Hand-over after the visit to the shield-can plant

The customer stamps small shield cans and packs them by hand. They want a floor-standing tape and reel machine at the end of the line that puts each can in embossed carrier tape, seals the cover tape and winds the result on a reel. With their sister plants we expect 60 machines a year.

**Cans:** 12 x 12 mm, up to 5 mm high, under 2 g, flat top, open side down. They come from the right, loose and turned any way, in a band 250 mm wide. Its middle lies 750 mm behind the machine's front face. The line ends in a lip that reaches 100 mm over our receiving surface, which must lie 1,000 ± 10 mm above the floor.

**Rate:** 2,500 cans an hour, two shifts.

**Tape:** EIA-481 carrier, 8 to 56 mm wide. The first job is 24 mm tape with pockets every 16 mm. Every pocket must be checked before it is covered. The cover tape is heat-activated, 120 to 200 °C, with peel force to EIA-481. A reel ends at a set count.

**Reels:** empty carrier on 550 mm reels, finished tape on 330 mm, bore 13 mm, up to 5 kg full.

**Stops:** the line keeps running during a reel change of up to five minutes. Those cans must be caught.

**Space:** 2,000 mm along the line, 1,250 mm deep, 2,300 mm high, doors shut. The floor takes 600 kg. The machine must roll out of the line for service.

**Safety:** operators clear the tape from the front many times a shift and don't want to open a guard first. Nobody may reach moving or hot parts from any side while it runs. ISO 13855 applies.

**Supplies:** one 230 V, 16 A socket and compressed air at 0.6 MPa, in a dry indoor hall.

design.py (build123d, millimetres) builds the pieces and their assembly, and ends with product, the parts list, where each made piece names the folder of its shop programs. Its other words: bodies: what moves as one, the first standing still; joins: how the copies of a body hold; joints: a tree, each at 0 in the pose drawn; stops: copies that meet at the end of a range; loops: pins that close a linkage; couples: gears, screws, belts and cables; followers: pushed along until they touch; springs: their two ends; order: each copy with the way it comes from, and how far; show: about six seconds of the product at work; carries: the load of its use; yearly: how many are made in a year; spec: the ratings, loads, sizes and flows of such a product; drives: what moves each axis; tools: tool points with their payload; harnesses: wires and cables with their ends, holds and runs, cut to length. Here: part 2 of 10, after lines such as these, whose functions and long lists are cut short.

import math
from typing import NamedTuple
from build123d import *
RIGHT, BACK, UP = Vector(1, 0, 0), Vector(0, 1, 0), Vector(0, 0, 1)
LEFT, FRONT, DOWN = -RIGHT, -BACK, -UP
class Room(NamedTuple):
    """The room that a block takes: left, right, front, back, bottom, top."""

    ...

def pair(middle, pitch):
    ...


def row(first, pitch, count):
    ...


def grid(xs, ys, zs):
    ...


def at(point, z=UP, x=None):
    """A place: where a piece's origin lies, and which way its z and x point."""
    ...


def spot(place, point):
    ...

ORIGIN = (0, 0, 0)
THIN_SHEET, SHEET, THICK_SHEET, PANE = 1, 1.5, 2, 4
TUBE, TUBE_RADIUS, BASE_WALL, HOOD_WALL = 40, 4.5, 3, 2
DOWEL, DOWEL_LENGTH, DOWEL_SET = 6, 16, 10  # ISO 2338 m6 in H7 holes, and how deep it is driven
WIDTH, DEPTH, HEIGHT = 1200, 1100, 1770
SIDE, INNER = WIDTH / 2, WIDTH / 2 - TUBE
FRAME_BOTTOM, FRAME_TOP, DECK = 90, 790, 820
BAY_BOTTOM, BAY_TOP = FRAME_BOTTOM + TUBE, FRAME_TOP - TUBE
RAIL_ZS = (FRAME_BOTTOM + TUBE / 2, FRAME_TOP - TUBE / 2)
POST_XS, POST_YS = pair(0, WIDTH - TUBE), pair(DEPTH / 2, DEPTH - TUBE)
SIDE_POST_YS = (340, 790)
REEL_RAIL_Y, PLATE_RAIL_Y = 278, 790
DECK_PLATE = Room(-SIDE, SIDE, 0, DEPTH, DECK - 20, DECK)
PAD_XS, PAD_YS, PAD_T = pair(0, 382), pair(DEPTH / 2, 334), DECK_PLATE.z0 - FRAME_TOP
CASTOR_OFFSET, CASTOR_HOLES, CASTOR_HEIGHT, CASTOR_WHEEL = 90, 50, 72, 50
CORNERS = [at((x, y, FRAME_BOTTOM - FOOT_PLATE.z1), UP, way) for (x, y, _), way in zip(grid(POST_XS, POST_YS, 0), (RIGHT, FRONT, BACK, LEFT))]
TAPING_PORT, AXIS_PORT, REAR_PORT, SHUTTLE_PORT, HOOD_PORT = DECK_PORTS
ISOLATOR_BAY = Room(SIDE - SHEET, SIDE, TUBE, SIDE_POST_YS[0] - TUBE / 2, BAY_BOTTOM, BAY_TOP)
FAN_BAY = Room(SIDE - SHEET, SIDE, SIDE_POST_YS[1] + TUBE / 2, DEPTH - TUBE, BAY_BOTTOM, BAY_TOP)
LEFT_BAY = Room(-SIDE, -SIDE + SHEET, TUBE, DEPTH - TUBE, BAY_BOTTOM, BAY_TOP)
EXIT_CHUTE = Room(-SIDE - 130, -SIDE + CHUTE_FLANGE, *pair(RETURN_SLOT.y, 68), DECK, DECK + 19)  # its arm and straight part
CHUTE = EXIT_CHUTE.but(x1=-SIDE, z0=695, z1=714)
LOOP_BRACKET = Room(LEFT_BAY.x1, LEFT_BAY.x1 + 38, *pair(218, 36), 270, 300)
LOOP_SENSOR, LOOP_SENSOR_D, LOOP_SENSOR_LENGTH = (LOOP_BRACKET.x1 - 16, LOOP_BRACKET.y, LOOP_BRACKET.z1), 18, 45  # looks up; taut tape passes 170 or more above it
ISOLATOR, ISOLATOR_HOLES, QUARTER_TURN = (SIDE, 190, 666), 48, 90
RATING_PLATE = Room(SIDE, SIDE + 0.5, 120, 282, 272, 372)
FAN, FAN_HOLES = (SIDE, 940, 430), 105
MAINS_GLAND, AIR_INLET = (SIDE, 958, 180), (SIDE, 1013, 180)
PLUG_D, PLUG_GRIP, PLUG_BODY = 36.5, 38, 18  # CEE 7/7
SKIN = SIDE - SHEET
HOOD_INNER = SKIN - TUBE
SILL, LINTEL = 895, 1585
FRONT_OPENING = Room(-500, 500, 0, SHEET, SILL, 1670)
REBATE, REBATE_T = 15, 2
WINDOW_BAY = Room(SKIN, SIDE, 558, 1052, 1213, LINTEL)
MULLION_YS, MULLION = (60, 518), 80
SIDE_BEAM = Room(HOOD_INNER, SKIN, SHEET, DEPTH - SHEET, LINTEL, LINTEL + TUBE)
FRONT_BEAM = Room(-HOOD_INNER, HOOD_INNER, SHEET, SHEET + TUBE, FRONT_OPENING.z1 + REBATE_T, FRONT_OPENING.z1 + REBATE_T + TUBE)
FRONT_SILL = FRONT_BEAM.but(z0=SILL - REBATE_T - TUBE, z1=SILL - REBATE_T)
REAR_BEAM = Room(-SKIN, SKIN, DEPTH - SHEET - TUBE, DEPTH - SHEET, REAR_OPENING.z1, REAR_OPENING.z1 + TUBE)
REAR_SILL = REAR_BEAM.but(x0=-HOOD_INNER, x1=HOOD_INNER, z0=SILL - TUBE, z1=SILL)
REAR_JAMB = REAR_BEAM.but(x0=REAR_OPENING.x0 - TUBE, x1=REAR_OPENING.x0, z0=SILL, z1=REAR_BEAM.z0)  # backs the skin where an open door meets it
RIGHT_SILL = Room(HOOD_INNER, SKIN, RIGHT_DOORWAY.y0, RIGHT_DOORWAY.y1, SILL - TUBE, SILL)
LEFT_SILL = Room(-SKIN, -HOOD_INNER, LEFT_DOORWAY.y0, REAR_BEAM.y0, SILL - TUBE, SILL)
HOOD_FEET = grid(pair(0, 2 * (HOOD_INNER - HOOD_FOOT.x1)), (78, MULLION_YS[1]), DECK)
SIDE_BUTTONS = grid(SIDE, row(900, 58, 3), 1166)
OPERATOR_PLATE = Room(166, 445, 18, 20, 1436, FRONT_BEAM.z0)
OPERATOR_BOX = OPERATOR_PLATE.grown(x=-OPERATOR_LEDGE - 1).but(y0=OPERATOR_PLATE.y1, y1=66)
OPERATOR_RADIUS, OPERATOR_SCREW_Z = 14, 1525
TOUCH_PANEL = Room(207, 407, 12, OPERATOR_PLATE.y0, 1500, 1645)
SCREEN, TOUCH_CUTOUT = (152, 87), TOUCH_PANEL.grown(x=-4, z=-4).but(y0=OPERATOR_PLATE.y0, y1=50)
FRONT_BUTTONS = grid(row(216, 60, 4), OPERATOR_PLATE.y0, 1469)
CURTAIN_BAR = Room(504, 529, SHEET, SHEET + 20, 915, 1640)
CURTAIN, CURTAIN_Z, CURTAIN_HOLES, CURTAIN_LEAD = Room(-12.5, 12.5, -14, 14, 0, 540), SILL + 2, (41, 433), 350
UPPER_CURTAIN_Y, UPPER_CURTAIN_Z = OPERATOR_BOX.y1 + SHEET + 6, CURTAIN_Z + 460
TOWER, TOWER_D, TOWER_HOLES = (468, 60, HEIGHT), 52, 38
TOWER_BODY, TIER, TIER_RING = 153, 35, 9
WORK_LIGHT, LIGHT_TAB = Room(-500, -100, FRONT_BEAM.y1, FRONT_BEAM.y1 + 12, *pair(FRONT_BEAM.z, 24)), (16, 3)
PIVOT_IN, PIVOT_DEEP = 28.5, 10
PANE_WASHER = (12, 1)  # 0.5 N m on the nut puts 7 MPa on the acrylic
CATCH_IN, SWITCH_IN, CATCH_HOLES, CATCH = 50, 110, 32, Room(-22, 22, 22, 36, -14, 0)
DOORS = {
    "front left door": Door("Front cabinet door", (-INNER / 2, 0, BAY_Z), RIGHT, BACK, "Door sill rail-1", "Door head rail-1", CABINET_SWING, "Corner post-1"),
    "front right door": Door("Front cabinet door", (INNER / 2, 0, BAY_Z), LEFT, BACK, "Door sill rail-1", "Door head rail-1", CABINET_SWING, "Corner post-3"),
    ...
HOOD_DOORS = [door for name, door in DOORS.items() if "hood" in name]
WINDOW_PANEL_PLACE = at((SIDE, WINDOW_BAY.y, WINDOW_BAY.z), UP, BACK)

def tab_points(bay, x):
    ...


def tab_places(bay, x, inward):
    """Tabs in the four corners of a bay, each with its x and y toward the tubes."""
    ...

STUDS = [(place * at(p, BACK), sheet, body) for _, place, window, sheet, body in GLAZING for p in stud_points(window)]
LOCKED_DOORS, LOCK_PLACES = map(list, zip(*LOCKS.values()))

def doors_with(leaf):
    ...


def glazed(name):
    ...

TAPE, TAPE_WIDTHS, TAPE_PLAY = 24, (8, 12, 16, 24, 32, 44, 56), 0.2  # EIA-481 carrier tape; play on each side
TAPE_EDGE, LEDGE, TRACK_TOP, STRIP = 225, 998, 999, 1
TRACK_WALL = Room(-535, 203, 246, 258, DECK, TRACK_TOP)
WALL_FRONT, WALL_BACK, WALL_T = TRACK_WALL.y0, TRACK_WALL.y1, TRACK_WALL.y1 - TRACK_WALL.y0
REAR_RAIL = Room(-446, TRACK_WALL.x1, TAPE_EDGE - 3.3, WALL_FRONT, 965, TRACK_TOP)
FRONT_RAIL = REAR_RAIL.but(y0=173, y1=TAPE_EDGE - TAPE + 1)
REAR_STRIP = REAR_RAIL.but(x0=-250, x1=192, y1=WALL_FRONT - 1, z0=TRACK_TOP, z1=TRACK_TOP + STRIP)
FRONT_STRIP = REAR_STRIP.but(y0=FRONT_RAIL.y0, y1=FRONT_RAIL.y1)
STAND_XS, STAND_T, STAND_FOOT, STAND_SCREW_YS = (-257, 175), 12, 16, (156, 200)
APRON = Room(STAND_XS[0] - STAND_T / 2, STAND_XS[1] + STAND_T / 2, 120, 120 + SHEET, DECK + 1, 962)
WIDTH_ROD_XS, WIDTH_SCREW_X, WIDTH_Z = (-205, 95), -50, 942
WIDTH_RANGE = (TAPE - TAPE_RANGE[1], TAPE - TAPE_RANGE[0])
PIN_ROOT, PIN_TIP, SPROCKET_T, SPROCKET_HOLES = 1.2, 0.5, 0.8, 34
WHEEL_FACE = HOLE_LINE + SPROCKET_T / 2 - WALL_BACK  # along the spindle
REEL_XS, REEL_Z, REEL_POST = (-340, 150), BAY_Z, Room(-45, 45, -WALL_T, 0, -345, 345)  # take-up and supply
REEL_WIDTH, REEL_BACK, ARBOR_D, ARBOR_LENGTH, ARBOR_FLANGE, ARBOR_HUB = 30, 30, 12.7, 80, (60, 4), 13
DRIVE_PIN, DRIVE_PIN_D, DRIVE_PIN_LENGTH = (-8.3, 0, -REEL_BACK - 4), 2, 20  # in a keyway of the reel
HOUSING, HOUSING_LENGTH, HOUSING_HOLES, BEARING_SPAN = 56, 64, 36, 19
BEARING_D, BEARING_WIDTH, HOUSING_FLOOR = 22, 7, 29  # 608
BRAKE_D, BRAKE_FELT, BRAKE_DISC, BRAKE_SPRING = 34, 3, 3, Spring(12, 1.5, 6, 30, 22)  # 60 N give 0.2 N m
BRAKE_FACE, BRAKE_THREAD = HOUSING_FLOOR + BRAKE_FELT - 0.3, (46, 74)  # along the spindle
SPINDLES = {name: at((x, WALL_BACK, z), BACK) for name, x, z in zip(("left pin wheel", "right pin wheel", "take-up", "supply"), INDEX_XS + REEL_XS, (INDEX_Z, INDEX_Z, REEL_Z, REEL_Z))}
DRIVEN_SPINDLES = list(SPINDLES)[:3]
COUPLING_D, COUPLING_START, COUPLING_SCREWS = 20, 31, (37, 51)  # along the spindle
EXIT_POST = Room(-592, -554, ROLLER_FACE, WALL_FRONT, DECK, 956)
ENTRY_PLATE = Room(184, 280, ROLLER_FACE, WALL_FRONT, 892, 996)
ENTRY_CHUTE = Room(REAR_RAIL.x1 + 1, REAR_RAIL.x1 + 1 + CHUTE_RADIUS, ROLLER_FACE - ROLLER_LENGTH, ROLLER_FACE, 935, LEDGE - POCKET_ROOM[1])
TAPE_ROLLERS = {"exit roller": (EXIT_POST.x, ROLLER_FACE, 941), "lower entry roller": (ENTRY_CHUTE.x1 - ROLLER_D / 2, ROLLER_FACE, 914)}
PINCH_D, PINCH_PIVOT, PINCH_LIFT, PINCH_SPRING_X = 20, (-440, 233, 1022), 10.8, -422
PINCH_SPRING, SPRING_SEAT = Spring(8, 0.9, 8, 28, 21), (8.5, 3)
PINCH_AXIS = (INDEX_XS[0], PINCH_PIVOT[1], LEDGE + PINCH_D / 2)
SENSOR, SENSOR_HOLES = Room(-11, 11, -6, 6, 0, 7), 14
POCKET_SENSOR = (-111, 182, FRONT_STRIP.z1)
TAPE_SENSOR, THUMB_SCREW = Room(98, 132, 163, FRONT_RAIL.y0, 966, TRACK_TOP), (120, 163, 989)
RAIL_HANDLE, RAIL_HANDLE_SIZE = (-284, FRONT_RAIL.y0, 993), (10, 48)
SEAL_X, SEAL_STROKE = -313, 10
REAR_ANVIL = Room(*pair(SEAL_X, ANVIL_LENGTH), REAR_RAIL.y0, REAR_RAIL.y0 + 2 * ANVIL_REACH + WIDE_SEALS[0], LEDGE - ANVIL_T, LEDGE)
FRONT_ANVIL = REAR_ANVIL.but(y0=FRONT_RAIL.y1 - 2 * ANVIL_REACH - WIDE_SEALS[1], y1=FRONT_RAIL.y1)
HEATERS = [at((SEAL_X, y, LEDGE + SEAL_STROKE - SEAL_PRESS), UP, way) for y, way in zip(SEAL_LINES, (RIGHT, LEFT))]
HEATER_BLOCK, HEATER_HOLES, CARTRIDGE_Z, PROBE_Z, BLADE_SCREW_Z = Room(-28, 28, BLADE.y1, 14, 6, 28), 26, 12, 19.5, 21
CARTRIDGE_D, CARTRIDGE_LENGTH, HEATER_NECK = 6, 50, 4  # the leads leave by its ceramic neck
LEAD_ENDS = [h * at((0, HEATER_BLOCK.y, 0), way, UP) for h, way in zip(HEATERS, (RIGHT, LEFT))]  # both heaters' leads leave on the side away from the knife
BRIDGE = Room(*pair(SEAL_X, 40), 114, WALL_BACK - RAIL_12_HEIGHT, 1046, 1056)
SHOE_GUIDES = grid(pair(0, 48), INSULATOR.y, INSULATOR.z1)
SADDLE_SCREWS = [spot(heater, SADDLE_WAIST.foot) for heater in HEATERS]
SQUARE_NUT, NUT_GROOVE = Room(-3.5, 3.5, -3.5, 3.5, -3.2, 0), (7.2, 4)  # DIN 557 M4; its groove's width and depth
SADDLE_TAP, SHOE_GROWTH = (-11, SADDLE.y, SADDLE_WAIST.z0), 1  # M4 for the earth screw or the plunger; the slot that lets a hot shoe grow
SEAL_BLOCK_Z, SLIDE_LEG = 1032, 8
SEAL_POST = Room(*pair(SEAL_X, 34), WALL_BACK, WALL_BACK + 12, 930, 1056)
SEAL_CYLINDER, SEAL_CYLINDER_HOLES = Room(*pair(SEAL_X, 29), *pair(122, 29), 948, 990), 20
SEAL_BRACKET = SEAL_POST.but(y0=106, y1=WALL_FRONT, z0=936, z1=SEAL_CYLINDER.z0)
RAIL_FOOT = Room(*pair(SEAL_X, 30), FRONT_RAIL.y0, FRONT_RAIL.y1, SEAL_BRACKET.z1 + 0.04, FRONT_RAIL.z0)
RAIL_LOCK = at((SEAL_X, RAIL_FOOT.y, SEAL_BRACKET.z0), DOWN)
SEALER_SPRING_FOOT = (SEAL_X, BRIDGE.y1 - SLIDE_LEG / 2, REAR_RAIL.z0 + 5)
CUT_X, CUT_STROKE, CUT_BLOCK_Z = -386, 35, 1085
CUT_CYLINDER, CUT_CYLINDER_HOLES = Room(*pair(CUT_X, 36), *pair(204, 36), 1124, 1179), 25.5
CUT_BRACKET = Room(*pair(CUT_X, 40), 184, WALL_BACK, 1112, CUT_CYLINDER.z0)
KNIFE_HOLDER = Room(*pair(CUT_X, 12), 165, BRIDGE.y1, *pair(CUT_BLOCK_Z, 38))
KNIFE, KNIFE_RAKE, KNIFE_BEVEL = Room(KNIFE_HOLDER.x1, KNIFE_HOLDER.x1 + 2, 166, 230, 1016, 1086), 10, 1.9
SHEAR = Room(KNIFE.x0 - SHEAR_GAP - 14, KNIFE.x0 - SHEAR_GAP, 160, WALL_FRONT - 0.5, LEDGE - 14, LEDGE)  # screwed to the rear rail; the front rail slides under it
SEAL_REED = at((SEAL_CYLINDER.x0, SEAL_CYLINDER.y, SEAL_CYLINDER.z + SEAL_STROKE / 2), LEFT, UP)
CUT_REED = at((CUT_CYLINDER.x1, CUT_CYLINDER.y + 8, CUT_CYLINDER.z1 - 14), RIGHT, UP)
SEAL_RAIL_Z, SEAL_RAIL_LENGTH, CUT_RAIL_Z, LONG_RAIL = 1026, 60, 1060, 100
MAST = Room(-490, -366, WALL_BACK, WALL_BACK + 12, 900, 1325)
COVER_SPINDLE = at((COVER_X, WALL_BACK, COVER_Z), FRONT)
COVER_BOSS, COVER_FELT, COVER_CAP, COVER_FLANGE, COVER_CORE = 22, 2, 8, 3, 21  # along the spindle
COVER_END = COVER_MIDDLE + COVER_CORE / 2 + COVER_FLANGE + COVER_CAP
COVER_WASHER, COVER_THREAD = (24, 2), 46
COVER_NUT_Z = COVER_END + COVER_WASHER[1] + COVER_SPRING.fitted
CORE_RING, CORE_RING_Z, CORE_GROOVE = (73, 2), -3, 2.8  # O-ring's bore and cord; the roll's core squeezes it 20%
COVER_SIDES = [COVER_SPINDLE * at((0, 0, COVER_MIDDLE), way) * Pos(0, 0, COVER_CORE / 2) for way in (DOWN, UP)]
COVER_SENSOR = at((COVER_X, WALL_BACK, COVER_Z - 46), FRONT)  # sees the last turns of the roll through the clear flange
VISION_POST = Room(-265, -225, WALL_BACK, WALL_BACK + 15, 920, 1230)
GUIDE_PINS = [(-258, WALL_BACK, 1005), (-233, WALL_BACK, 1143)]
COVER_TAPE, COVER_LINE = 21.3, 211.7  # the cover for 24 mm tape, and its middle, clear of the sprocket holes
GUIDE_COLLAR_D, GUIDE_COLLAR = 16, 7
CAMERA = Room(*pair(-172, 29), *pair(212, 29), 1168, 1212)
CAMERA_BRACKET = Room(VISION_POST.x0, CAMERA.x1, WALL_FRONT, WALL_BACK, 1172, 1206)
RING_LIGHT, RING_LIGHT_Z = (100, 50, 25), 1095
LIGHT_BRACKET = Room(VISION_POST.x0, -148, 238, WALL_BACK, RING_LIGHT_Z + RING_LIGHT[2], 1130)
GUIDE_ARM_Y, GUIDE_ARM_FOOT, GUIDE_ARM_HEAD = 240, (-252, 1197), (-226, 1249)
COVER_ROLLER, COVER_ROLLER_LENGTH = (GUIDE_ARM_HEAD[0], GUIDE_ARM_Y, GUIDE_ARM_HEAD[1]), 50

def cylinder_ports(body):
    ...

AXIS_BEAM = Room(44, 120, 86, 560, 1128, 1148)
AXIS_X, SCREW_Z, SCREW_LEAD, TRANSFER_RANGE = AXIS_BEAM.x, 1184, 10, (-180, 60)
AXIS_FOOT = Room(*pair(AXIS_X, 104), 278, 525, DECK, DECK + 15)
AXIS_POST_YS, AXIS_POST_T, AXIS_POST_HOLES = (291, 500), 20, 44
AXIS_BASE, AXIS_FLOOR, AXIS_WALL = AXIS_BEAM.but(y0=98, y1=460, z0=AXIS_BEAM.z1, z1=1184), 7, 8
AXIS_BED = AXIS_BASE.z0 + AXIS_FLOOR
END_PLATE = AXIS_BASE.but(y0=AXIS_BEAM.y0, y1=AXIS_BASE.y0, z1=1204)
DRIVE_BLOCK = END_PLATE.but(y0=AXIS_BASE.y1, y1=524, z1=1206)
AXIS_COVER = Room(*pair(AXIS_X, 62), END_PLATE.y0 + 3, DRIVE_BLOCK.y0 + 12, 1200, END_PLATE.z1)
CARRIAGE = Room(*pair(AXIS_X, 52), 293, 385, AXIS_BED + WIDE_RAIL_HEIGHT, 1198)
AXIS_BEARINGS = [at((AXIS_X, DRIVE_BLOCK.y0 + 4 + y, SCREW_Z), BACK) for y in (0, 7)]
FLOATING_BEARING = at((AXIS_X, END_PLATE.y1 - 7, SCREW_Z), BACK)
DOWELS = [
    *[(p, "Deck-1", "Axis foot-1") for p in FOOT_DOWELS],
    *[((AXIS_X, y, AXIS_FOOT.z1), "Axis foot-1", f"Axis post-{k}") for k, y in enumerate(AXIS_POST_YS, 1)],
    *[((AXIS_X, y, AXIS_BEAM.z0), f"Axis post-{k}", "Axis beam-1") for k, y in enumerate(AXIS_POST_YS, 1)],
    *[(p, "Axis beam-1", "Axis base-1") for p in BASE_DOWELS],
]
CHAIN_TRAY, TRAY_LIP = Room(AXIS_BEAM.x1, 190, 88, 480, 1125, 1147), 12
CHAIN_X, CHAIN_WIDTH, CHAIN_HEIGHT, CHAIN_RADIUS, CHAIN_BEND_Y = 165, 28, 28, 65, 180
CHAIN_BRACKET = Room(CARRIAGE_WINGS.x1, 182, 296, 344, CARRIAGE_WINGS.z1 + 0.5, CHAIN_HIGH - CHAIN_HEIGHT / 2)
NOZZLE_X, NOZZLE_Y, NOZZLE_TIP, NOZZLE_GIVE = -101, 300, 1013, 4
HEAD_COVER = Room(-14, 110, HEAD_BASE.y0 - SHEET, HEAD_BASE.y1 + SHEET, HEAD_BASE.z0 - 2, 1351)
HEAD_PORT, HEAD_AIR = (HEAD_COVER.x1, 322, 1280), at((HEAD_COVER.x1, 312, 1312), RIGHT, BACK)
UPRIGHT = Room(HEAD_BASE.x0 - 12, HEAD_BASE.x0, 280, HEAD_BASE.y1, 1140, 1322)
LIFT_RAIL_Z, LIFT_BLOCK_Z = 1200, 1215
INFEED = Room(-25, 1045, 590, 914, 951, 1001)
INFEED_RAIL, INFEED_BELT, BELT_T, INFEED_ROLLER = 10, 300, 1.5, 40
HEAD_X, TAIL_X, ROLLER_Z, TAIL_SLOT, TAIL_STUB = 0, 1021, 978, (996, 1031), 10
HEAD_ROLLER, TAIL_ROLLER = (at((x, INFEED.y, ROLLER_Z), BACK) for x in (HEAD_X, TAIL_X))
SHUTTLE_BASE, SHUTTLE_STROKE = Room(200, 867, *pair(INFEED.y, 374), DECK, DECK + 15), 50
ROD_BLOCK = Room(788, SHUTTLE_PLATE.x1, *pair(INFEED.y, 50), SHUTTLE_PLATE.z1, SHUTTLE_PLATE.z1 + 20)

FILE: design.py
SHUTTLE_BRACKET = Room(SHUTTLE_BASE.x1 - 14, SHUTTLE_BASE.x1 - 2, *pair(INFEED.y, 50), SHUTTLE_BASE.z1, 928)
SHUTTLE_CYLINDER = at((SHUTTLE_BRACKET.x1, INFEED.y, ROD_BLOCK.z), RIGHT)
SHUTTLE_PORTS = [spot(SHUTTLE_CYLINDER, (14, 0, z)) for z in (14, 88)]
SHUTTLE_BARREL, SHUTTLE_REEDS, BAND_REED = 27, (34, 68), Room(-19, -14, -3, 3, -11, 11)
STOP_YS, STOP_POST = pair(INFEED.y, 216), Room(-6, 6, -16, 16, 0, 70)
GEARMOTOR, GEARMOTOR_HOLES = at((70, INFEED.y1, 890), BACK), 58
DRIVE_PLATE, JOURNAL_ROOM = Room(30, 112, INFEED.y1, INFEED.y1 + 8, 852, 1000), 22
DRIVE_PLATE_SCREWS, BELT_TAKE_UP = grid(pair(DRIVE_PLATE.x, 56), DRIVE_PLATE.y1, 970), 8
PULLEY_Y, PULLEY_D, PULLEY_TEETH = DRIVE_PLATE.y1 + 6, 30.7, 20  # 5M
PULLEY_CENTRES = [Vector(p.position.X, PULLEY_Y, p.position.Z) for p in (GEARMOTOR, HEAD_ROLLER)]
GUARD_WIDTH, GUARD_DEPTH, GUARD_WALL, GUARD_BOSS = 44, 30, 2.5, 10
GUARD_BOSSES = [Vector(PULLEY_CENTRES[0].X, DRIVE_PLATE.y1, PULLEY_CENTRES[0].Z) + (PULLEY_CENTRES[1] - PULLEY_CENTRES[0]).normalized() * s for s in (30, 52)]
REJECT_TRAY = Room(-70, 25, 596, 908, DECK, DECK + 30)

# ---------------------------------------------------------------- sizes: cross conveyor

CROSS_BELT, CROSS_ROLLER, CROSS_Z, CROSS_YS = 30, 22, 970, (284, 915)
CROSS_LEFT = Room(NOZZLE_X - 24, NOZZLE_X - 16, 268, 945, CROSS_Z - 29, CROSS_Z + 12.5)
CROSS_RIGHT = CROSS_LEFT.but(x0=NOZZLE_X + 16, x1=NOZZLE_X + 24)
CROSS_BED = Room(CROSS_LEFT.x1, CROSS_RIGHT.x0, CROSS_YS[0] + 14, CROSS_YS[1] - 14, 976, CROSS_Z + CROSS_ROLLER / 2)
CROSS_SCREW_YS, CROSS_LEG_YS = row(330, 262, 3), (400, 820)
CROSS_MOTOR = at((CROSS_LEFT.x0, CROSS_YS[1], CROSS_Z), RIGHT, UP)
CROSS_IDLER = at((NOZZLE_X, CROSS_YS[0], CROSS_Z), RIGHT)
IDLER_BEARINGS = [CROSS_IDLER * at(ORIGIN, way) * Pos(0, 0, 10) for way in (DOWN, UP)]
CROSS_BEARING = at((CROSS_RIGHT.x0, CROSS_YS[1], CROSS_Z), RIGHT)  # carries the far end of the drive roller
PART, LANE = 12, 12.2  # the part that it is set up for, and its lane at the pick point
CROSS_GUIDE = Room(CROSS_LEFT.x0, NOZZLE_X - LANE / 2, 284, 878, CROSS_LEFT.z1, CROSS_LEFT.z1 + 12)
FUNNEL_GUIDE = Room(NOZZLE_X + LANE / 2, CROSS_RIGHT.x1, NOZZLE_Y - PART / 2 + 0.5, 595, CROSS_LEFT.z1, CROSS_LEFT.z1 + THICK_SHEET)
# Two one-sided deflectors turn a skewed part square before the lane closes; beside each, the way is wider than the part's diagonal
RIGHT_DEFLECTOR = [(CROSS_RIGHT.x0, FUNNEL_GUIDE.y1), (NOZZLE_X + 1.5, 535, 3), (CROSS_RIGHT.x0, 520, 5), (CROSS_RIGHT.x0, 440), (FUNNEL_GUIDE.x0, 370)]
LEFT_DEFLECTOR = [(CROSS_GUIDE.x1, 460), (CROSS_LEFT.x1, 510, 20), (CROSS_LEFT.x1, 580, 20), (CROSS_GUIDE.x1, 600)]
ARRIVAL_SENSOR, ARRIVAL_HEAD = (CROSS_GUIDE.x0 + 4, NOZZLE_Y, CROSS_LEFT.z1), SENSOR.but(z1=2)  # its beam is 1.5 above the belt
ARRIVAL_BAY = Room(CROSS_GUIDE.x0 - 5, ARRIVAL_SENSOR[0] + SENSOR.y1 + 1, *pair(NOZZLE_Y, 24), CROSS_GUIDE.z0, CROSS_GUIDE.z0 + 4.5)
LIP_SLOPE, LIP_BLADE = 26, Room(3, 29.5, *pair(0, 296), 0, 0.1)  # down the slope from where its plane touches the belt's nose
LIP_PLACE = at((HEAD_X - SHUTTLE_STROKE, INFEED.y, ROLLER_Z), UP, LEFT) * Rot(0, LIP_SLOPE, 0) * Pos(0, 0, INFEED_ROLLER / 2 + BELT_T - LIP_BLADE.z1)
LIP_TIP = spot(LIP_PLACE, (9, 0, 0))
TRANSFER_LIP = Room(CROSS_RIGHT.x1, LIP_TIP.X, *pair(INFEED.y, 2 * LIP_BLADE.y1), 946, LIP_TIP.Z)


# ---------------------------------------------------------------- sizes: controls and air

BACKPLATE = Room(-540, 540, PLATE_RAIL_Y + TUBE / 2, PLATE_RAIL_Y + TUBE / 2 + 2, 98, 782)
PLATE_FACE = BACKPLATE.y1
DIN_Z, DIN_LENGTH, DIN_WIDTH, DIN_HEIGHT = 610, 940, 35, 7.5  # EN 60715
DUCT_ZS, DUCT_LENGTH, DUCT_WIDTH, DUCT_HEIGHT = (200, 490, 720), 960, 40, 60
RISER_XS, RISER_Z, RISER_LENGTH = pair(0, DUCT_LENGTH + DUCT_WIDTH + 2), 460, 560
DRIVE_Z, DRIVE_EAR, DRIVE_SOCKET = 345, 3, 10
DUCT_SLOT, DUCT_PITCH = 10, 20
TERMINAL_PITCH, LOUVRE_PITCH, FIN_PITCH = 5.2, 7, 8
BAR_Z = 153
GROMMETS, GROMMET_D = [(x, BACKPLATE.y0, z) for x, z in ((-20, 440), (220, 440), (280, 440), (300, BAR_Z), (-195, DRIVE_Z))], 40
TAPING_GROMMET, TRANSFER_GROMMET, VALVE_GROMMET, MAINS_GROMMET, BOARD_GROMMET = GROMMETS
# width, height, depth and the x of each copy
RAIL_UNITS = {
    "Main breaker": (36, 82, 70, (440,)),
    "Branch breaker": (18, 82, 70, row(372, 19, 3)),
    "Contactor": (45, 77, 86, (325,)),
    "Safety relay": (22.5, 100, 112, (275,)),
    "Power supply": (63, 125, 114, (210,)),
    "Fuse module": (22.5, 90, 80, (162,)),
    "Controller": (182, 90, 83, (55,)),
    "Temperature module": (40, 90, 83, (-58,)),
    "Heater relay": (22.5, 90, 100, (-150, -115)),
    "Fibre amplifier": (10, 72, 34, (-205, -193)),
    "Terminal strip": (208, 58, 47, (-345,)),
}
PLATE_UNITS = {
    "Servo drive": (45, 160, 140, (355,)),
    "Mains filter": (50, 85, 40, (430,)),
    "Belt speed controller": (60, 100, 90, (280,)),
    "Stepper drive": (34, 104, 76, row(-110, 60, 6)),
}
BARS = {"Earth bar": (80, 12, 16, (190,)), "Neutral block": (50, 24, 30, (90,))}
BOARD, BOARD_SIZE, BOARD_CORNER, BOARD_SPACER = (-320, PLATE_FACE + 10, DRIVE_Z), (190, 100, 1.6), 3, 10
BOARD_HOLES = [(x, y) for x in row(-90, 90, 3) for y in pair(0, 90)]
INPUTS = ["tape loop", "tape", "sealer up", "knife up", "pocket", "arrival", "shuttle in", "shuttle out", "front limit", "rear limit", "part held", "cover tape"]
OUTPUTS = {"ring light": 6, "seal valve": 1, "cut valve": 1, "shuttle valve": 1, "vacuum": 1, "blow off": 1, "brake": 4}  # watts
SOCKETS = {name: f"J{k}" for k, name in enumerate(["power", "controller", *INPUTS, *OUTPUTS], 1)}
AIR_UNITS = {"Filter regulator": (440, 535, 50, 16), "Dump valve": (355, 535, 50, 16), "Valve manifold": (370, 450, 96, 0)}  # x, z, pitch and height of the screws
AIR_FITTING = 10
VALVE_XS, SEAL_REGULATOR, PRESSURE_SWITCH = row(-22, 22, 3), (-22, -38, 4), (20, -14, 8)  # on the manifold
# each 8 mm port: the unit, its place on it and its way out
AIR_PORTS = {
    "regulator in": ("Filter regulator", (20, -28, 0), RIGHT),
    "regulator out": ("Filter regulator", (-20, -28, 0), LEFT),
    "dump in": ("Dump valve", (20, -28, 0), RIGHT),
    "dump out": ("Dump valve", (0, -14, -25), DOWN),
    "manifold in": ("Valve manifold", (-15, -14, 8), UP),
}


def on_plate(units, name, z):
    return [at((x, PLATE_FACE, z)) for x in units[name][3]]


def plate_unit_holes(name):
    _, height, _, xs = PLATE_UNITS[name]
    return grid(xs, PLATE_FACE + DRIVE_EAR, pair(DRIVE_Z, height + 12))


def bar_holes(name):
    width, _, _, (x,) = BARS[name]
    return grid(pair(x, width + 12), PLATE_FACE + DRIVE_EAR, BAR_Z)


def air_unit_place(name):
    return [at((AIR_UNITS[name][0], BACKPLATE.y0, AIR_UNITS[name][1]))]


def air_unit_holes(name):
    x, z, pitch, height = AIR_UNITS[name]
    return grid(pair(x, pitch), BACKPLATE.y0 - DRIVE_EAR, z + height)


# ---------------------------------------------------------------- sizes: where cables and hoses are tied

TIE_MOUNT = Room(-6, 6, -6, 6, 0, 4)
MAINS_TERMINALS, POLE_PITCH = Room(380, 410, PLATE_FACE, PLATE_FACE + 20, *pair(BAR_Z, 50)), 9
EARTH_FLANGE, EARTH_LUG = 3, 0.8
EARTHED_DOORS = {"side door": "Side cabinet door-1", "rear left door": "Rear cabinet door-1", "rear right door": "Rear cabinet door-2"}
SEALER_EARTH = spot(HEATERS[0], SADDLE_TAP)
# the copy that each earth stud is welded to, and its place; the wire leaves along the stud's x
EARTH_POINTS = {
    "frame": ("Right head rail-1", at((INNER, 880, RAIL_ZS[1]), LEFT, FRONT)),
    "deck": ("Deck-1", at((430, 930, DECK_PLATE.z0), DOWN, FRONT)),
    "hood": ("Hood post-1", at((-HOOD_INNER, REAR_BEAM.y + 8, 940), RIGHT, UP)),
    "panel": ("Isolator panel-1", at((SKIN, 250, 700), LEFT, DOWN)),
}
for name, leaf in EARTHED_DOORS.items():
    door = DOORS[name]
    EARTH_POINTS[name] = (leaf, at(door.pivot + door.latch * 30 + door.inward * (SHEET - PIVOT_DEEP) + UP * 200, door.inward, UP))
    EARTH_POINTS[f"over {name}"] = (door.head, at(door.pivot_end(UP).position + door.latch * 55 + door.inward * 18, DOWN, door.inward))


class Tie(NamedTuple):
    """A tie mount: the copy that it sticks to, its place and the face's normal, the bundle's way and diameter."""

    on: str
    point: tuple
    normal: Vector
    along: Vector
    bundle: float


BASE_TIES = {
    "shuttle bracket": Tie("Shuttle cylinder bracket-1", (SHUTTLE_BRACKET.x, SHUTTLE_BRACKET.y0, 872), FRONT, LEFT, 9),
    "shuttle base": Tie("Shuttle base-1", (610, SHUTTLE_PORT[1], SHUTTLE_BASE.z1), UP, LEFT, 9),
    "side post": Tie("Side post-2", (INNER + 10, SIDE_POST_YS[1] - TUBE / 2, 650), FRONT, DOWN, 9),
    "head cover": Tie("Head cover-1", (HEAD_COVER.x1, 378, HEAD_PORT[2]), RIGHT, FRONT, 13),
    "chain top": Tie("Chain bracket-1", (CHAIN_X, CHAIN_BRACKET.y1 - 8, CHAIN_BRACKET.z1), UP, FRONT, 15),
    "chain bottom": Tie("Chain tray-1", (CHAIN_X, 270, CHAIN_TRAY.z0 + SHEET), UP, FRONT, 15),
    "tray front": Tie("Chain tray-1", (135, 235, CHAIN_TRAY.z0 + SHEET), UP, BACK, 3),
    "tray end": Tie("Chain tray-1", (CHAIN_X, CHAIN_TRAY.y1 - 10, CHAIN_TRAY.z0 + SHEET), UP, FRONT, 15),
    "upright": Tie("Head upright-1", (UPRIGHT.x, NOZZLE_Y, UPRIGHT.z1), UP, RIGHT, 9),
    "axis post": Tie("Axis post-2", (AXIS_X + 20, AXIS_POST_YS[1] + AXIS_POST_T / 2, 960), BACK, DOWN, 11),
    "deck middle": Tie("Deck-1", (150, 640, DECK), UP, FRONT, 10),
    "backplate right": Tie("Backplate-1", (TRANSFER_GROMMET[0], BACKPLATE.y0, 560), FRONT, DOWN, 22),
    "backplate left": Tie("Backplate-1", (TAPING_GROMMET[0] - 100, BACKPLATE.y0, TAPING_GROMMET[2]), FRONT, RIGHT, 13),
    "under deck motor": Tie("Deck-1", (-420, 620, DECK_PLATE.z0), DOWN, BACK, 13),
    "deck cross": Tie("Deck-1", (-310, REAR_PORT[1], DECK), UP, RIGHT, 11),
    "camera bracket": Tie("Camera bracket-1", (-198, WALL_BACK, CAMERA_BRACKET.z), BACK, DOWN, 9),
    "wall": Tie("Track wall-1", (-180, WALL_BACK, 900), BACK, DOWN, 10),
    "deck front": Tie("Deck-1", (-200, 400, DECK), UP, BACK, 11),
    "deck rear": Tie("Deck-1", (-230, 900, DECK), UP, BACK, 11),
    "mast": Tie("Mast-1", (MAST.x1 - 8, MAST.y1, 1060), BACK, DOWN, 8),
    "deck left": Tie("Deck-1", (-400, 400, DECK), UP, BACK, 11),
    "under deck left": Tie("Deck-1", (-300, 600, DECK_PLATE.z0), DOWN, RIGHT, 11),
    "under deck right": Tie("Deck-1", (250, 600, DECK_PLATE.z0), DOWN, RIGHT, 11),
    "front rail": Tie("Front tape rail-1", (50, FRONT_RAIL.y0, 972), FRONT, LEFT, 3.5),
    "deck sensors": Tie("Deck-1", (-215, 650, DECK), UP, BACK, 11),
    "bridge": Tie("Shoe saddle-1", SADDLE_SCREWS[0] + RIGHT * 11, UP, BACK, 7),
    "sealer post": Tie("Sealer post-1", (SEAL_X, SEAL_POST.y1, 1010), BACK, DOWN, 7),
    **{f"deck heaters {k}": Tie("Deck-1", (-265, y, DECK), UP, BACK, 7) for k, y in enumerate(row(400, 250, 3), 1)},
    **{f"plate valves {k}": Tie("Backplate-1", (x, BACKPLATE.y0, 315), FRONT, LEFT, 10) for k, x in enumerate(row(240, -160, 3), 1)},
    **{f"plate head {k}": Tie("Backplate-1", (x, BACKPLATE.y0, 375), FRONT, LEFT, 9) for k, x in enumerate(row(100, -180, 2), 1)},
    **{f"isolator {k}": Tie("Side post-1", (INNER, SIDE_POST_YS[0], z), LEFT, DOWN, 10) for k, z in enumerate((560, 380, 200), 1)},
    **{f"floor {k}": Tie("Cabinet floor-1", (x, y, FRAME_BOTTOM), UP, (BACK + LEFT).normalized(), 10) for k, (x, y) in enumerate(((490, 450), (350, 620)), 1)},
    "mast top": Tie("Mast-1", (-390, MAST.y1, 1175), BACK, DOWN, 3),
    "mast foot": Tie("Mast-1", (-398, MAST.y1, 945), BACK, DOWN, 8),
    "deck sealer": Tie("Deck-1", (-330, 330, DECK), UP, (BACK + LEFT).normalized(), 8),
    "under deck middle": Tie("Deck-1", (-25, 600, DECK_PLATE.z0), DOWN, RIGHT, 11),
    "shuttle base middle": Tie("Shuttle base-1", (730, SHUTTLE_PORT[1], SHUTTLE_BASE.z1), UP, LEFT, 9),
    "side post low": Tie("Side post-2", (INNER + 10, SIDE_POST_YS[1] - TUBE / 2, 500), FRONT, DOWN, 9),
    "plate right": Tie("Backplate-1", (460, BACKPLATE.y0, 300), FRONT, LEFT, 5),
    "wall heaters": Tie("Track wall-1", (-265, WALL_BACK, 900), BACK, DOWN, 7),
    "reel post": Tie("Reel post-1", (REEL_XS[0], WALL_BACK, 640), BACK, UP, 9),
    "reel post foot": Tie("Reel post-1", (REEL_XS[0] - 38, WALL_BACK, 240), BACK, UP, 3),
    "reel post side": Tie("Reel post-1", (REEL_XS[0] - 38, WALL_BACK, 520), BACK, UP, 3),
    "under deck side": Tie("Deck-1", (-465, 410, DECK_PLATE.z0), DOWN, BACK, 10),
    "plate top": Tie("Backplate-1", (-340, BACKPLATE.y0, 650), FRONT, DOWN, 13),
    "plate left": Tie("Backplate-1", (-280, BACKPLATE.y0, 500), FRONT, (DOWN + RIGHT).normalized(), 13),
    "over board": Tie("Backplate-1", (-280, PLATE_FACE, 420), BACK, LEFT, 3),
    "air post": Tie("Side post-2", (INNER, SIDE_POST_YS[1] - 8, 360), LEFT, UP, 8),
    "hood port": Tie("Deck-1", (-430, 980, DECK_PLATE.z0), DOWN, RIGHT, 20),
    "under deck rear": Tie("Deck-1", (-200, 930, DECK_PLATE.z0), DOWN, RIGHT, 6),
}
HOOD_TIES = {
    "front beam": Tie("Front hood beam-1", (510, FRONT_BEAM.y1, FRONT_BEAM.z), BACK, RIGHT, 15),
    **{f"right beam {k}": Tie("Right hood beam-1", (HOOD_INNER, y, SIDE_BEAM.z), LEFT, BACK, 16) for k, y in enumerate(row(170, 205, 5), 1)},
    **{f"left beam {k}": Tie("Left hood beam-1", (-HOOD_INNER, y, SIDE_BEAM.z), RIGHT, BACK, 12) for k, y in enumerate(row(170, 205, 5), 1)},
    **{f"rear beam {k}": Tie("Rear hood beam-1", (x, REAR_BEAM.y0, REAR_BEAM.z), FRONT, LEFT, 17) for k, x in enumerate(row(440, -220, 5), 1)},
    **{f"right post {k}": Tie("Hood post-2", (HOOD_INNER, REAR_BEAM.y, z), LEFT, UP, 7) for k, z in enumerate((1270, 1500), 1)},
    **{f"left post {k}": Tie("Hood post-1", (-HOOD_INNER, REAR_BEAM.y - 8, z), RIGHT, DOWN, 20) for k, z in enumerate(row(1490, -230, 3), 1)},
}
TIES = BASE_TIES | HOOD_TIES


# ---------------------------------------------------------------- where each copy lies

PLACES = {
    # base and cabinet
    "Corner post": [at(p) for p in grid(POST_XS, POST_YS, FRAME_BOTTOM)],
    "Side post": [at(p) for p in grid(POST_XS[1], SIDE_POST_YS, BAY_BOTTOM)],
    "Door sill rail": [at((0, y, RAIL_ZS[0]), UP, way) for y, way in zip(POST_YS, (RIGHT, LEFT))],
    "Door head rail": [at((0, y, RAIL_ZS[1]), UP, way) for y, way in zip(POST_YS, (RIGHT, LEFT))],
    "Left rail": [at(p, UP, BACK) for p in grid(POST_XS[0], DEPTH / 2, RAIL_ZS)],
    "Right sill rail": [at((POST_XS[1], DEPTH / 2, RAIL_ZS[0]))],
    "Right head rail": [at((POST_XS[1], DEPTH / 2, RAIL_ZS[1]))],
    "Reel rail": [at(p) for p in grid(0, REEL_RAIL_Y, RAIL_ZS)],
    "Plate rail": [at(p) for p in grid(0, PLATE_RAIL_Y, RAIL_ZS)],
    "Deck pad": [at(p) for p in grid(POST_XS + PAD_XS, POST_YS, FRAME_TOP) + grid(POST_XS, PAD_YS, FRAME_TOP)],
    "Foot plate": CORNERS,
    "Cabinet floor": [at((0, DEPTH / 2, FRAME_BOTTOM - SHEET))],
    "Levelling foot": [at(p) for p in grid(POST_XS, POST_YS, 0)],
    "Foot pad": [at(p) for p in grid(POST_XS, POST_YS, 0)],
    "Foot nut": [at(corner.position, DOWN) for corner in CORNERS],
    "Castor fork": [corner * Pos(CASTOR_OFFSET, CASTOR_OFFSET, 0) for corner in CORNERS],
    "Castor wheel": [corner * Pos(CASTOR_OFFSET, CASTOR_OFFSET, 0) * at((18, -15, CASTOR_WHEEL / 2 - CASTOR_HEIGHT), BACK) for corner in CORNERS],
    "Deck": [at(DECK_PLATE.foot)],
    "Panel tab": [*tab_places(ISOLATOR_BAY, SKIN, LEFT), *tab_places(FAN_BAY, SKIN, LEFT), *tab_places(LEFT_BAY, -SKIN, RIGHT)],
    "Isolator panel": [at(ISOLATOR_BAY.foot)],
    "Fan panel": [at(FAN_BAY.foot)],
    "Left panel": [at(LEFT_BAY.foot)],
    "Rating plate": [at(RATING_PLATE.foot)],
    "Isolator": [at(ISOLATOR, RIGHT)],
    "Isolator knob": [at(ISOLATOR, RIGHT)],
    "Cabinet fan": [at((SKIN, *FAN[1:]), LEFT)],
    "Mains gland": [at(MAINS_GLAND, RIGHT)],
    "Mains plug": [at((SIDE + 30, 800, PLUG_D / 2), FRONT)],
    "Air inlet": [at(AIR_INLET, RIGHT)],
    "Gland nut": [at((SKIN, *p[1:]), LEFT) for p in (MAINS_GLAND, AIR_INLET)],
    # hood
    "Hood front": [at((0, 0, DECK))],
    "Hood back": [at((0, DEPTH, DECK))],
    "Hood right side": [at((SIDE, DEPTH / 2, DECK))],
    "Hood left side": [at((-SIDE, DEPTH / 2, DECK))],
    "Hood roof": [at((0, DEPTH / 2, HEIGHT - SHEET))],
    "Hood mullion": [at(p) for p in grid(pair(0, 2 * SIDE_BEAM.x), MULLION_YS, DECK)[1:]],
    "Curtain mullion": [at((-SIDE_BEAM.x, MULLION_YS[0], DECK))],
    "Hood post": [at(p) for p in grid(pair(0, 2 * SIDE_BEAM.x), REAR_BEAM.y, DECK)],
    "Right hood beam": [at(SIDE_BEAM.foot)],
    "Left hood beam": [at((-SIDE_BEAM.x, SIDE_BEAM.y, LINTEL))],
    "Front hood beam": [at(FRONT_BEAM.foot)],
    "Front hood sill": [at(FRONT_SILL.foot)],
    "Rear hood beam": [at(REAR_BEAM.foot)],
    "Rear hood sill": [at(REAR_SILL.foot)],
    "Rear hood jamb": [at(p) for p in grid((REAR_JAMB.x, -REAR_JAMB.x), REAR_JAMB.y, SILL)],
    "Right hood sill": [at(RIGHT_SILL.foot)],
    "Left hood sill": [at(LEFT_SILL.foot)],
    "Long rebate angle": [at((0, SHEET + REBATE, z), FRONT, way) for z, way in ((FRONT_SILL.z1, RIGHT), (FRONT_BEAM.z0, LEFT))],
    "Short rebate angle": [at((x, SHEET + REBATE, FRONT_OPENING.z), FRONT, way) for x, way in ((FRONT_OPENING.x0 - REBATE_T, DOWN), (FRONT_OPENING.x1 + REBATE_T, UP))],
    "Hood foot": [at(p) for p in HOOD_FEET],
    "Window ledge": [at((SKIN, y, LINTEL)) for _, y, _ in tab_points(WINDOW_BAY, SKIN)[::2]],
    "Window panel": [WINDOW_PANEL_PLACE],
    "Operator box": [at(OPERATOR_BOX.foot)],
    "Operator box back": [at((OPERATOR_BOX.x, OPERATOR_BOX.y1, OPERATOR_BOX.z0))],
    "Operator box ledge": [at((x, OPERATOR_BOX.y0, OPERATOR_SCREW_Z), *ways) for x, *ways in ((OPERATOR_BOX.x0, DOWN, LEFT), (OPERATOR_BOX.x1, UP, RIGHT))],
    "Operator plate": [at(OPERATOR_PLATE.foot)],
    "Touch panel": [at(TOUCH_PANEL.foot)],
    "Touch screen": [at((TOUCH_PANEL.x, TOUCH_PANEL.y0 + 1, TOUCH_PANEL.z))],
    "Touch panel clamp": [at((x, OPERATOR_PLATE.y1, z), way, BACK.cross(way)) for x in pair(TOUCH_PANEL.x, 120) for z, way in ((TOUCH_CUTOUT.z0, DOWN), (TOUCH_CUTOUT.z1, UP))],
    "Push button": [*[at(p, FRONT) for p in FRONT_BUTTONS[:3]], *[at(p, RIGHT) for p in SIDE_BUTTONS]],
    "Start cap": [at(FRONT_BUTTONS[0], FRONT), at(SIDE_BUTTONS[0], RIGHT)],
    "Stop cap": [at(FRONT_BUTTONS[1], FRONT), at(SIDE_BUTTONS[1], RIGHT)],
    "Reset cap": [at(FRONT_BUTTONS[2], FRONT), at(SIDE_BUTTONS[2], RIGHT)],
    "Emergency stop": [at(FRONT_BUTTONS[3], FRONT)],
    "Emergency stop mushroom": [at(FRONT_BUTTONS[3], FRONT)],
    "Button nut": [*[at((x, OPERATOR_PLATE.y1, z), BACK) for x, _, z in FRONT_BUTTONS], *[at((SKIN, y, z), LEFT) for _, y, z in SIDE_BUTTONS]],
    "Curtain bar": [at(CURTAIN_BAR.foot)],
    "Light curtain emitter": [at((CURTAIN_BAR.x, CURTAIN_BAR.y1 + CURTAIN.y1, CURTAIN_Z))],
    "Light curtain receiver": [at((CURTAIN.x1 - HOOD_INNER, CURTAIN_BAR.y1 + CURTAIN.y1, CURTAIN_Z))],
    "Upper curtain emitter": [at((HOOD_INNER - CURTAIN.x1, UPPER_CURTAIN_Y, UPPER_CURTAIN_Z))],
    "Upper curtain receiver": [at((CURTAIN.x1 - HOOD_INNER, UPPER_CURTAIN_Y, UPPER_CURTAIN_Z))],
    "Signal tower": [at(TOWER)],
    "Green lamp": [at(TOWER) * Pos(0, 0, TOWER_BODY)],
    "Amber lamp": [at(TOWER) * Pos(0, 0, TOWER_BODY + TIER + TIER_RING)],
    "Red lamp": [at(TOWER) * Pos(0, 0, TOWER_BODY + 2 * (TIER + TIER_RING))],
    "Lamp ring": [at(TOWER) * Pos(0, 0, z) for z in row(TOWER_BODY + TIER, TIER + TIER_RING, 3)],
    "Work light": [at(WORK_LIGHT.foot)],
    # doors and panes
    "Front cabinet door": [DOORS[d].place for d in doors_with("Front cabinet door")],
    "Side cabinet door": [DOORS[d].place for d in doors_with("Side cabinet door")],
    "Rear cabinet door": [DOORS[d].place for d in doors_with("Rear cabinet door")],
    "Right hood door": [DOORS[d].place for d in doors_with("Right hood door")],
    "Left hood door": [DOORS[d].place for d in doors_with("Left hood door")],
    "Rear hood door": [DOORS[d].place for d in doors_with("Rear hood door")],
    "Cabinet pane": glazed("Cabinet pane"),
    "Right door pane": glazed("Right door pane"),
    "Left door pane": glazed("Left door pane"),
    "Rear door pane": glazed("Rear door pane"),
    "Panel pane": glazed("Panel pane"),
    "Weld stud": [place for place, _, _ in STUDS],
    "Pane nut": [place * Pos(0, 0, PANE + PANE_WASHER[1]) for place, _, _ in STUDS],
    "Door pull": [door.pull for door in DOORS.values()],
    "Door pivot": [door.pivot_end(way) for door in DOORS.values() for way in (DOWN, UP)],
    "Pivot bush": [door.pivot_end(way) for door in HOOD_DOORS for way in (DOWN, UP)],
    "Pivot washer": [door.pivot_end(way) for door in DOORS.values() for way in (DOWN, UP)],
    "Magnetic catch": [door.under_head(CATCH_IN) for door in DOORS.values()],
    "Door switch": [door.under_head(SWITCH_IN) for door in HOOD_DOORS],
    "Door magnet": [door.under_head(SWITCH_IN) for door in HOOD_DOORS],
    "Door lock": LOCK_PLACES,
    "Lock insert": LOCK_PLACES,
    "Lock housing nut": [place * at((0, 0, -SHEET), DOWN) for place in LOCK_PLACES],
    "Lock cam": LOCK_PLACES,
    # tape track
    "Track wall": [at(TRACK_WALL.foot)],
    "Track stand": [at(p) for p in grid(STAND_XS, WALL_FRONT, DECK)],
    "Track apron": [at(APRON.foot)],
    "Rear tape rail": [at(REAR_RAIL.foot)],
    "Front tape rail": [at(FRONT_RAIL.foot)],
    "Rear hold-down strip": [at(REAR_STRIP.foot)],
    "Front hold-down strip": [at(FRONT_STRIP.foot)],
    "Width rod": [at(p, FRONT) for p in grid(WIDTH_ROD_XS, WALL_FRONT, WIDTH_Z)],
    "Width stop": [at(p, FRONT) for p in grid(WIDTH_ROD_XS, FRONT_RAIL.y0 + WIDTH_RANGE[0], WIDTH_Z)],
    "Rail carrier": [at(p) for p in grid(WIDTH_ROD_XS, FRONT_RAIL.y0, WIDTH_Z)],
    "Carrier bush": [at(p, BACK) for p in grid(WIDTH_ROD_XS, FRONT_RAIL.y0 + 2, WIDTH_Z)],
    "Width nut": [at((WIDTH_SCREW_X, FRONT_RAIL.y0, WIDTH_Z))],
    "Width screw": [at((WIDTH_SCREW_X, WALL_FRONT, WIDTH_Z), BACK)],
    "Width knob": [at((WIDTH_SCREW_X, WALL_BACK + 0.1, WIDTH_Z), BACK)],
    "Bearing housing": list(SPINDLES.values()),
    "Bearing 608 outer": [*[s * Pos(0, 0, z) for s in SPINDLES.values() for z in (0, BEARING_SPAN)], *AXIS_BEARINGS],
    "Bearing 608 inner": [*[s * Pos(0, 0, z) for s in SPINDLES.values() for z in (0, BEARING_SPAN)], *AXIS_BEARINGS],
    "Spindle shaft": [SPINDLES[s] for s in DRIVEN_SPINDLES],
    "Pin wheel": list(SPINDLES.values())[:2],
    "Tape sprocket": [s * Pos(0, 0, WHEEL_FACE - SPROCKET_T) for s in list(SPINDLES.values())[:2]],
    "Shaft coupling": [*[SPINDLES[s] * Pos(0, 0, COUPLING_START) for s in DRIVEN_SPINDLES[:2]], at((AXIS_X, DRIVE_BLOCK.y1 - 34, SCREW_Z), BACK)],
    "Stepper 23": [*[SPINDLES[s] * at((0, 0, HOUSING_LENGTH), DOWN) for s in DRIVEN_SPINDLES], CROSS_MOTOR],
    "Stepper 23 shaft": [*[SPINDLES[s] * at((0, 0, HOUSING_LENGTH), DOWN) for s in DRIVEN_SPINDLES], CROSS_MOTOR],
    "Pinch arm": [at(PINCH_PIVOT)],
    "Pinch spring": [at((PINCH_SPRING_X, TRACK_WALL.y, TRACK_TOP - SPRING_SEAT[1]))],
    "Pinch pivot": [at((PINCH_PIVOT[0], WALL_BACK, PINCH_PIVOT[2]), FRONT)],
    "Pinch roller": [at(PINCH_AXIS, FRONT)],
    "Roller axle": [*[at(p, FRONT) for p in TAPE_ROLLERS.values()], at(PINCH_AXIS, FRONT) * Pos(0, 0, -0.1)],
    "Tape roller": [at(p, FRONT) for p in TAPE_ROLLERS.values()],

    "Exit post": [at(EXIT_POST.foot)],
    "Entry plate": [at(ENTRY_PLATE.foot)],
    "Entry chute": [at(ENTRY_CHUTE.foot)],
    "Fibre sensor": [at(POCKET_SENSOR)],
    "Tape sensor": [at(TAPE_SENSOR.foot)],
    "Thumb screw": [at(THUMB_SCREW, FRONT), at(SADDLE_SCREWS[1]), RAIL_LOCK],
    # reel spindles
    "Reel post": [at((x, WALL_BACK, REEL_Z)) for x in REEL_XS],
    "Reel arbor": list(SPINDLES.values())[2:],
    "Drive pin": [s * Pos(*DRIVE_PIN) for s in list(SPINDLES.values())[2:]],
    "Reel collar": [s * at((0, 0, -REEL_BACK - REEL_WIDTH), DOWN) for s in list(SPINDLES.values())[2:]],
    "Take-up reel": [SPINDLES["take-up"] * at((0, 0, -REEL_BACK), DOWN)],
    "Supply reel": [SPINDLES["supply"] * at((0, 0, -REEL_BACK), DOWN)],
    "Slip clutch": [SPINDLES["take-up"] * Pos(0, 0, COUPLING_START)],
    "Brake felt": [SPINDLES["supply"] * Pos(0, 0, HOUSING_FLOOR)],
    "Brake shaft": [SPINDLES["supply"]],
    "Brake disc": [SPINDLES["supply"] * Pos(0, 0, BRAKE_FACE)],
    "Brake spring": [SPINDLES["supply"] * Pos(0, 0, BRAKE_FACE + BRAKE_DISC)],
    "Brake nut": [SPINDLES["supply"] * Pos(0, 0, BRAKE_FACE + BRAKE_DISC + BRAKE_SPRING.fitted)],
    "Exit chute": [at(EXIT_CHUTE.foot)],
    "Return chute": [at(CHUTE.foot)],
    "Loop bracket": [at(LOOP_BRACKET.foot)],
    "Loop sensor": [at(LOOP_SENSOR)],
    "Loop nut": [at(Vector(LOOP_SENSOR) + DOWN * THICK_SHEET, DOWN)],
    # sealer and cutter
    "Sealer post": [at(SEAL_POST.foot)],
    "Sealer rail": [at((SEAL_X, WALL_BACK, SEAL_RAIL_Z), FRONT)],
    "Sealer block": [at((SEAL_X, WALL_BACK, SEAL_BLOCK_Z), FRONT)],
    "Sealer bridge": [at(BRIDGE.foot)],
    "Shoe saddle": HEATERS,
    "Saddle nut": [at((SEAL_X, SADDLE_SCREWS[1].Y, BRIDGE.z0 + NUT_GROOVE[1]))],
    "Shoe guide": [h * Pos(*p) for h in HEATERS for p in SHOE_GUIDES],
    "Shoe spring": [h * Pos(*p) for h in HEATERS for p in SHOE_GUIDES],
    "Heater insulator": HEATERS,
    "Heater block": HEATERS,
    "Seal blade": HEATERS,
    "Cartridge heater": [end * at((CARTRIDGE_Z, 0, CARTRIDGE_LENGTH / 2), DOWN, BACK) for end in LEAD_ENDS],
    "Thermocouple": [end * Pos(PROBE_Z, 0, HEATER_BLOCK.x1) for end in LEAD_ENDS],
    "Thermal cut-out": [end * at((PROBE_Z, 0, HEATER_BLOCK.x0), DOWN) for end in LEAD_ENDS],
    "Seal cylinder bracket": [at(SEAL_BRACKET.foot)],
    "Rail foot": [at(RAIL_FOOT.foot)],
    "Rail handle": [at(RAIL_HANDLE, FRONT)],
    "Rear anvil": [at(REAR_ANVIL.foot)],
    "Front anvil": [at(FRONT_ANVIL.foot)],
    "Sealer spring": [at(SEALER_SPRING_FOOT)],
    "Seal cylinder": [at(SEAL_CYLINDER.foot)],
    "Seal cylinder rod": [at((SEAL_X, SEAL_CYLINDER.y, BRIDGE.z0))],
    "Seal cylinder switch": [SEAL_REED],
    "Mast": [at(MAST.foot)],
    "Guide rail": [at((CUT_X, WALL_BACK, CUT_RAIL_Z), FRONT), at((UPRIGHT.x0, NOZZLE_Y, LIFT_RAIL_Z), LEFT)],
    "Guide block": [at((CUT_X, WALL_BACK, CUT_BLOCK_Z), FRONT), at((UPRIGHT.x0, NOZZLE_Y, LIFT_BLOCK_Z), LEFT)],
    "Knife holder": [at(KNIFE_HOLDER.foot)],
    "Knife": [at(KNIFE.foot)],
    "Shear insert": [at(SHEAR.foot)],
    "Cut cylinder bracket": [at(CUT_BRACKET.foot)],
    "Cut cylinder": [at(CUT_CYLINDER.foot)],
    "Cut cylinder rod": [at((CUT_X, CUT_CYLINDER.y, KNIFE_HOLDER.z1))],
    "Cut cylinder switch": [CUT_REED],
    "Flow restrictor": [*[at(p, RIGHT) * Rot(0, 0, -60) for p in cylinder_ports(SEAL_CYLINDER)], *[at(p, RIGHT) for p in cylinder_ports(CUT_CYLINDER)], *[at(p, BACK, DOWN) for p in SHUTTLE_PORTS]],
    # cover tape and camera
    "Cover axle": [COVER_SPINDLE],
    "Cover felt": [COVER_SPINDLE * Pos(0, 0, COVER_BOSS)],
    "Cover hub": COVER_SIDES,
    "Core ring": [side * Pos(0, 0, CORE_RING_Z) for side in COVER_SIDES],
    "Cover flange": COVER_SIDES,
    "Cover hub cap": [side * Pos(0, 0, COVER_FLANGE) for side in COVER_SIDES],
    "Cover washer": [COVER_SPINDLE * Pos(0, 0, COVER_END)],
    "Cover spring": [COVER_SPINDLE * Pos(0, 0, COVER_END + COVER_WASHER[1])],
    "Cover nut": [COVER_SPINDLE * Pos(0, 0, COVER_NUT_Z)],
    "Cover sensor": [COVER_SENSOR],
    "Vision post": [at(VISION_POST.foot)],
    "Guide pin": [at(p, FRONT) for p in GUIDE_PINS],
    "Guide collar": [at((GUIDE_PINS[0][0], y, GUIDE_PINS[0][2]), FRONT, DOWN) for y in pair(COVER_LINE, COVER_TAPE + TAPE_PLAY + GUIDE_COLLAR)],
    "Camera bracket": [at(CAMERA_BRACKET.foot)],
    "Camera": [at(CAMERA.foot)],
    "Light bracket": [at(LIGHT_BRACKET.foot)],
    "Ring light": [at((CAMERA.x, CAMERA.y, RING_LIGHT_Z))],
    "Guide arm": [at((GUIDE_ARM_FOOT[0], GUIDE_ARM_Y, GUIDE_ARM_FOOT[1]))],
    "Cover roller": [at(COVER_ROLLER, FRONT)],
    "Cover roller axle": [at(COVER_ROLLER, FRONT)],
    # transfer axis
    "Axis foot": [at(AXIS_FOOT.foot)],
    "Axis post": [at(p) for p in grid(AXIS_X, AXIS_POST_YS, AXIS_FOOT.z1)],
    "Axis beam": [at(AXIS_BEAM.foot)],
    "Dowel": [at(point) * Pos(0, 0, -DOWEL_SET) for point, _, _ in DOWELS],
    "Axis base": [at(AXIS_BASE.foot)],
    "Axis end plate": [at(END_PLATE.foot)],
    "Axis drive block": [at(DRIVE_BLOCK.foot)],
    "Axis cover": [at(AXIS_COVER.foot)],
    "Axis rail": [at((AXIS_X, AXIS_BASE.y, AXIS_BED))],
    "Axis block": [at((AXIS_X, CARRIAGE.y, AXIS_BED))],
    "Ball screw": [FLOATING_BEARING],
    "Ball nut": [at((AXIS_X, CARRIAGE.y1, SCREW_Z), BACK)],
    "Bearing 626 outer": [FLOATING_BEARING],
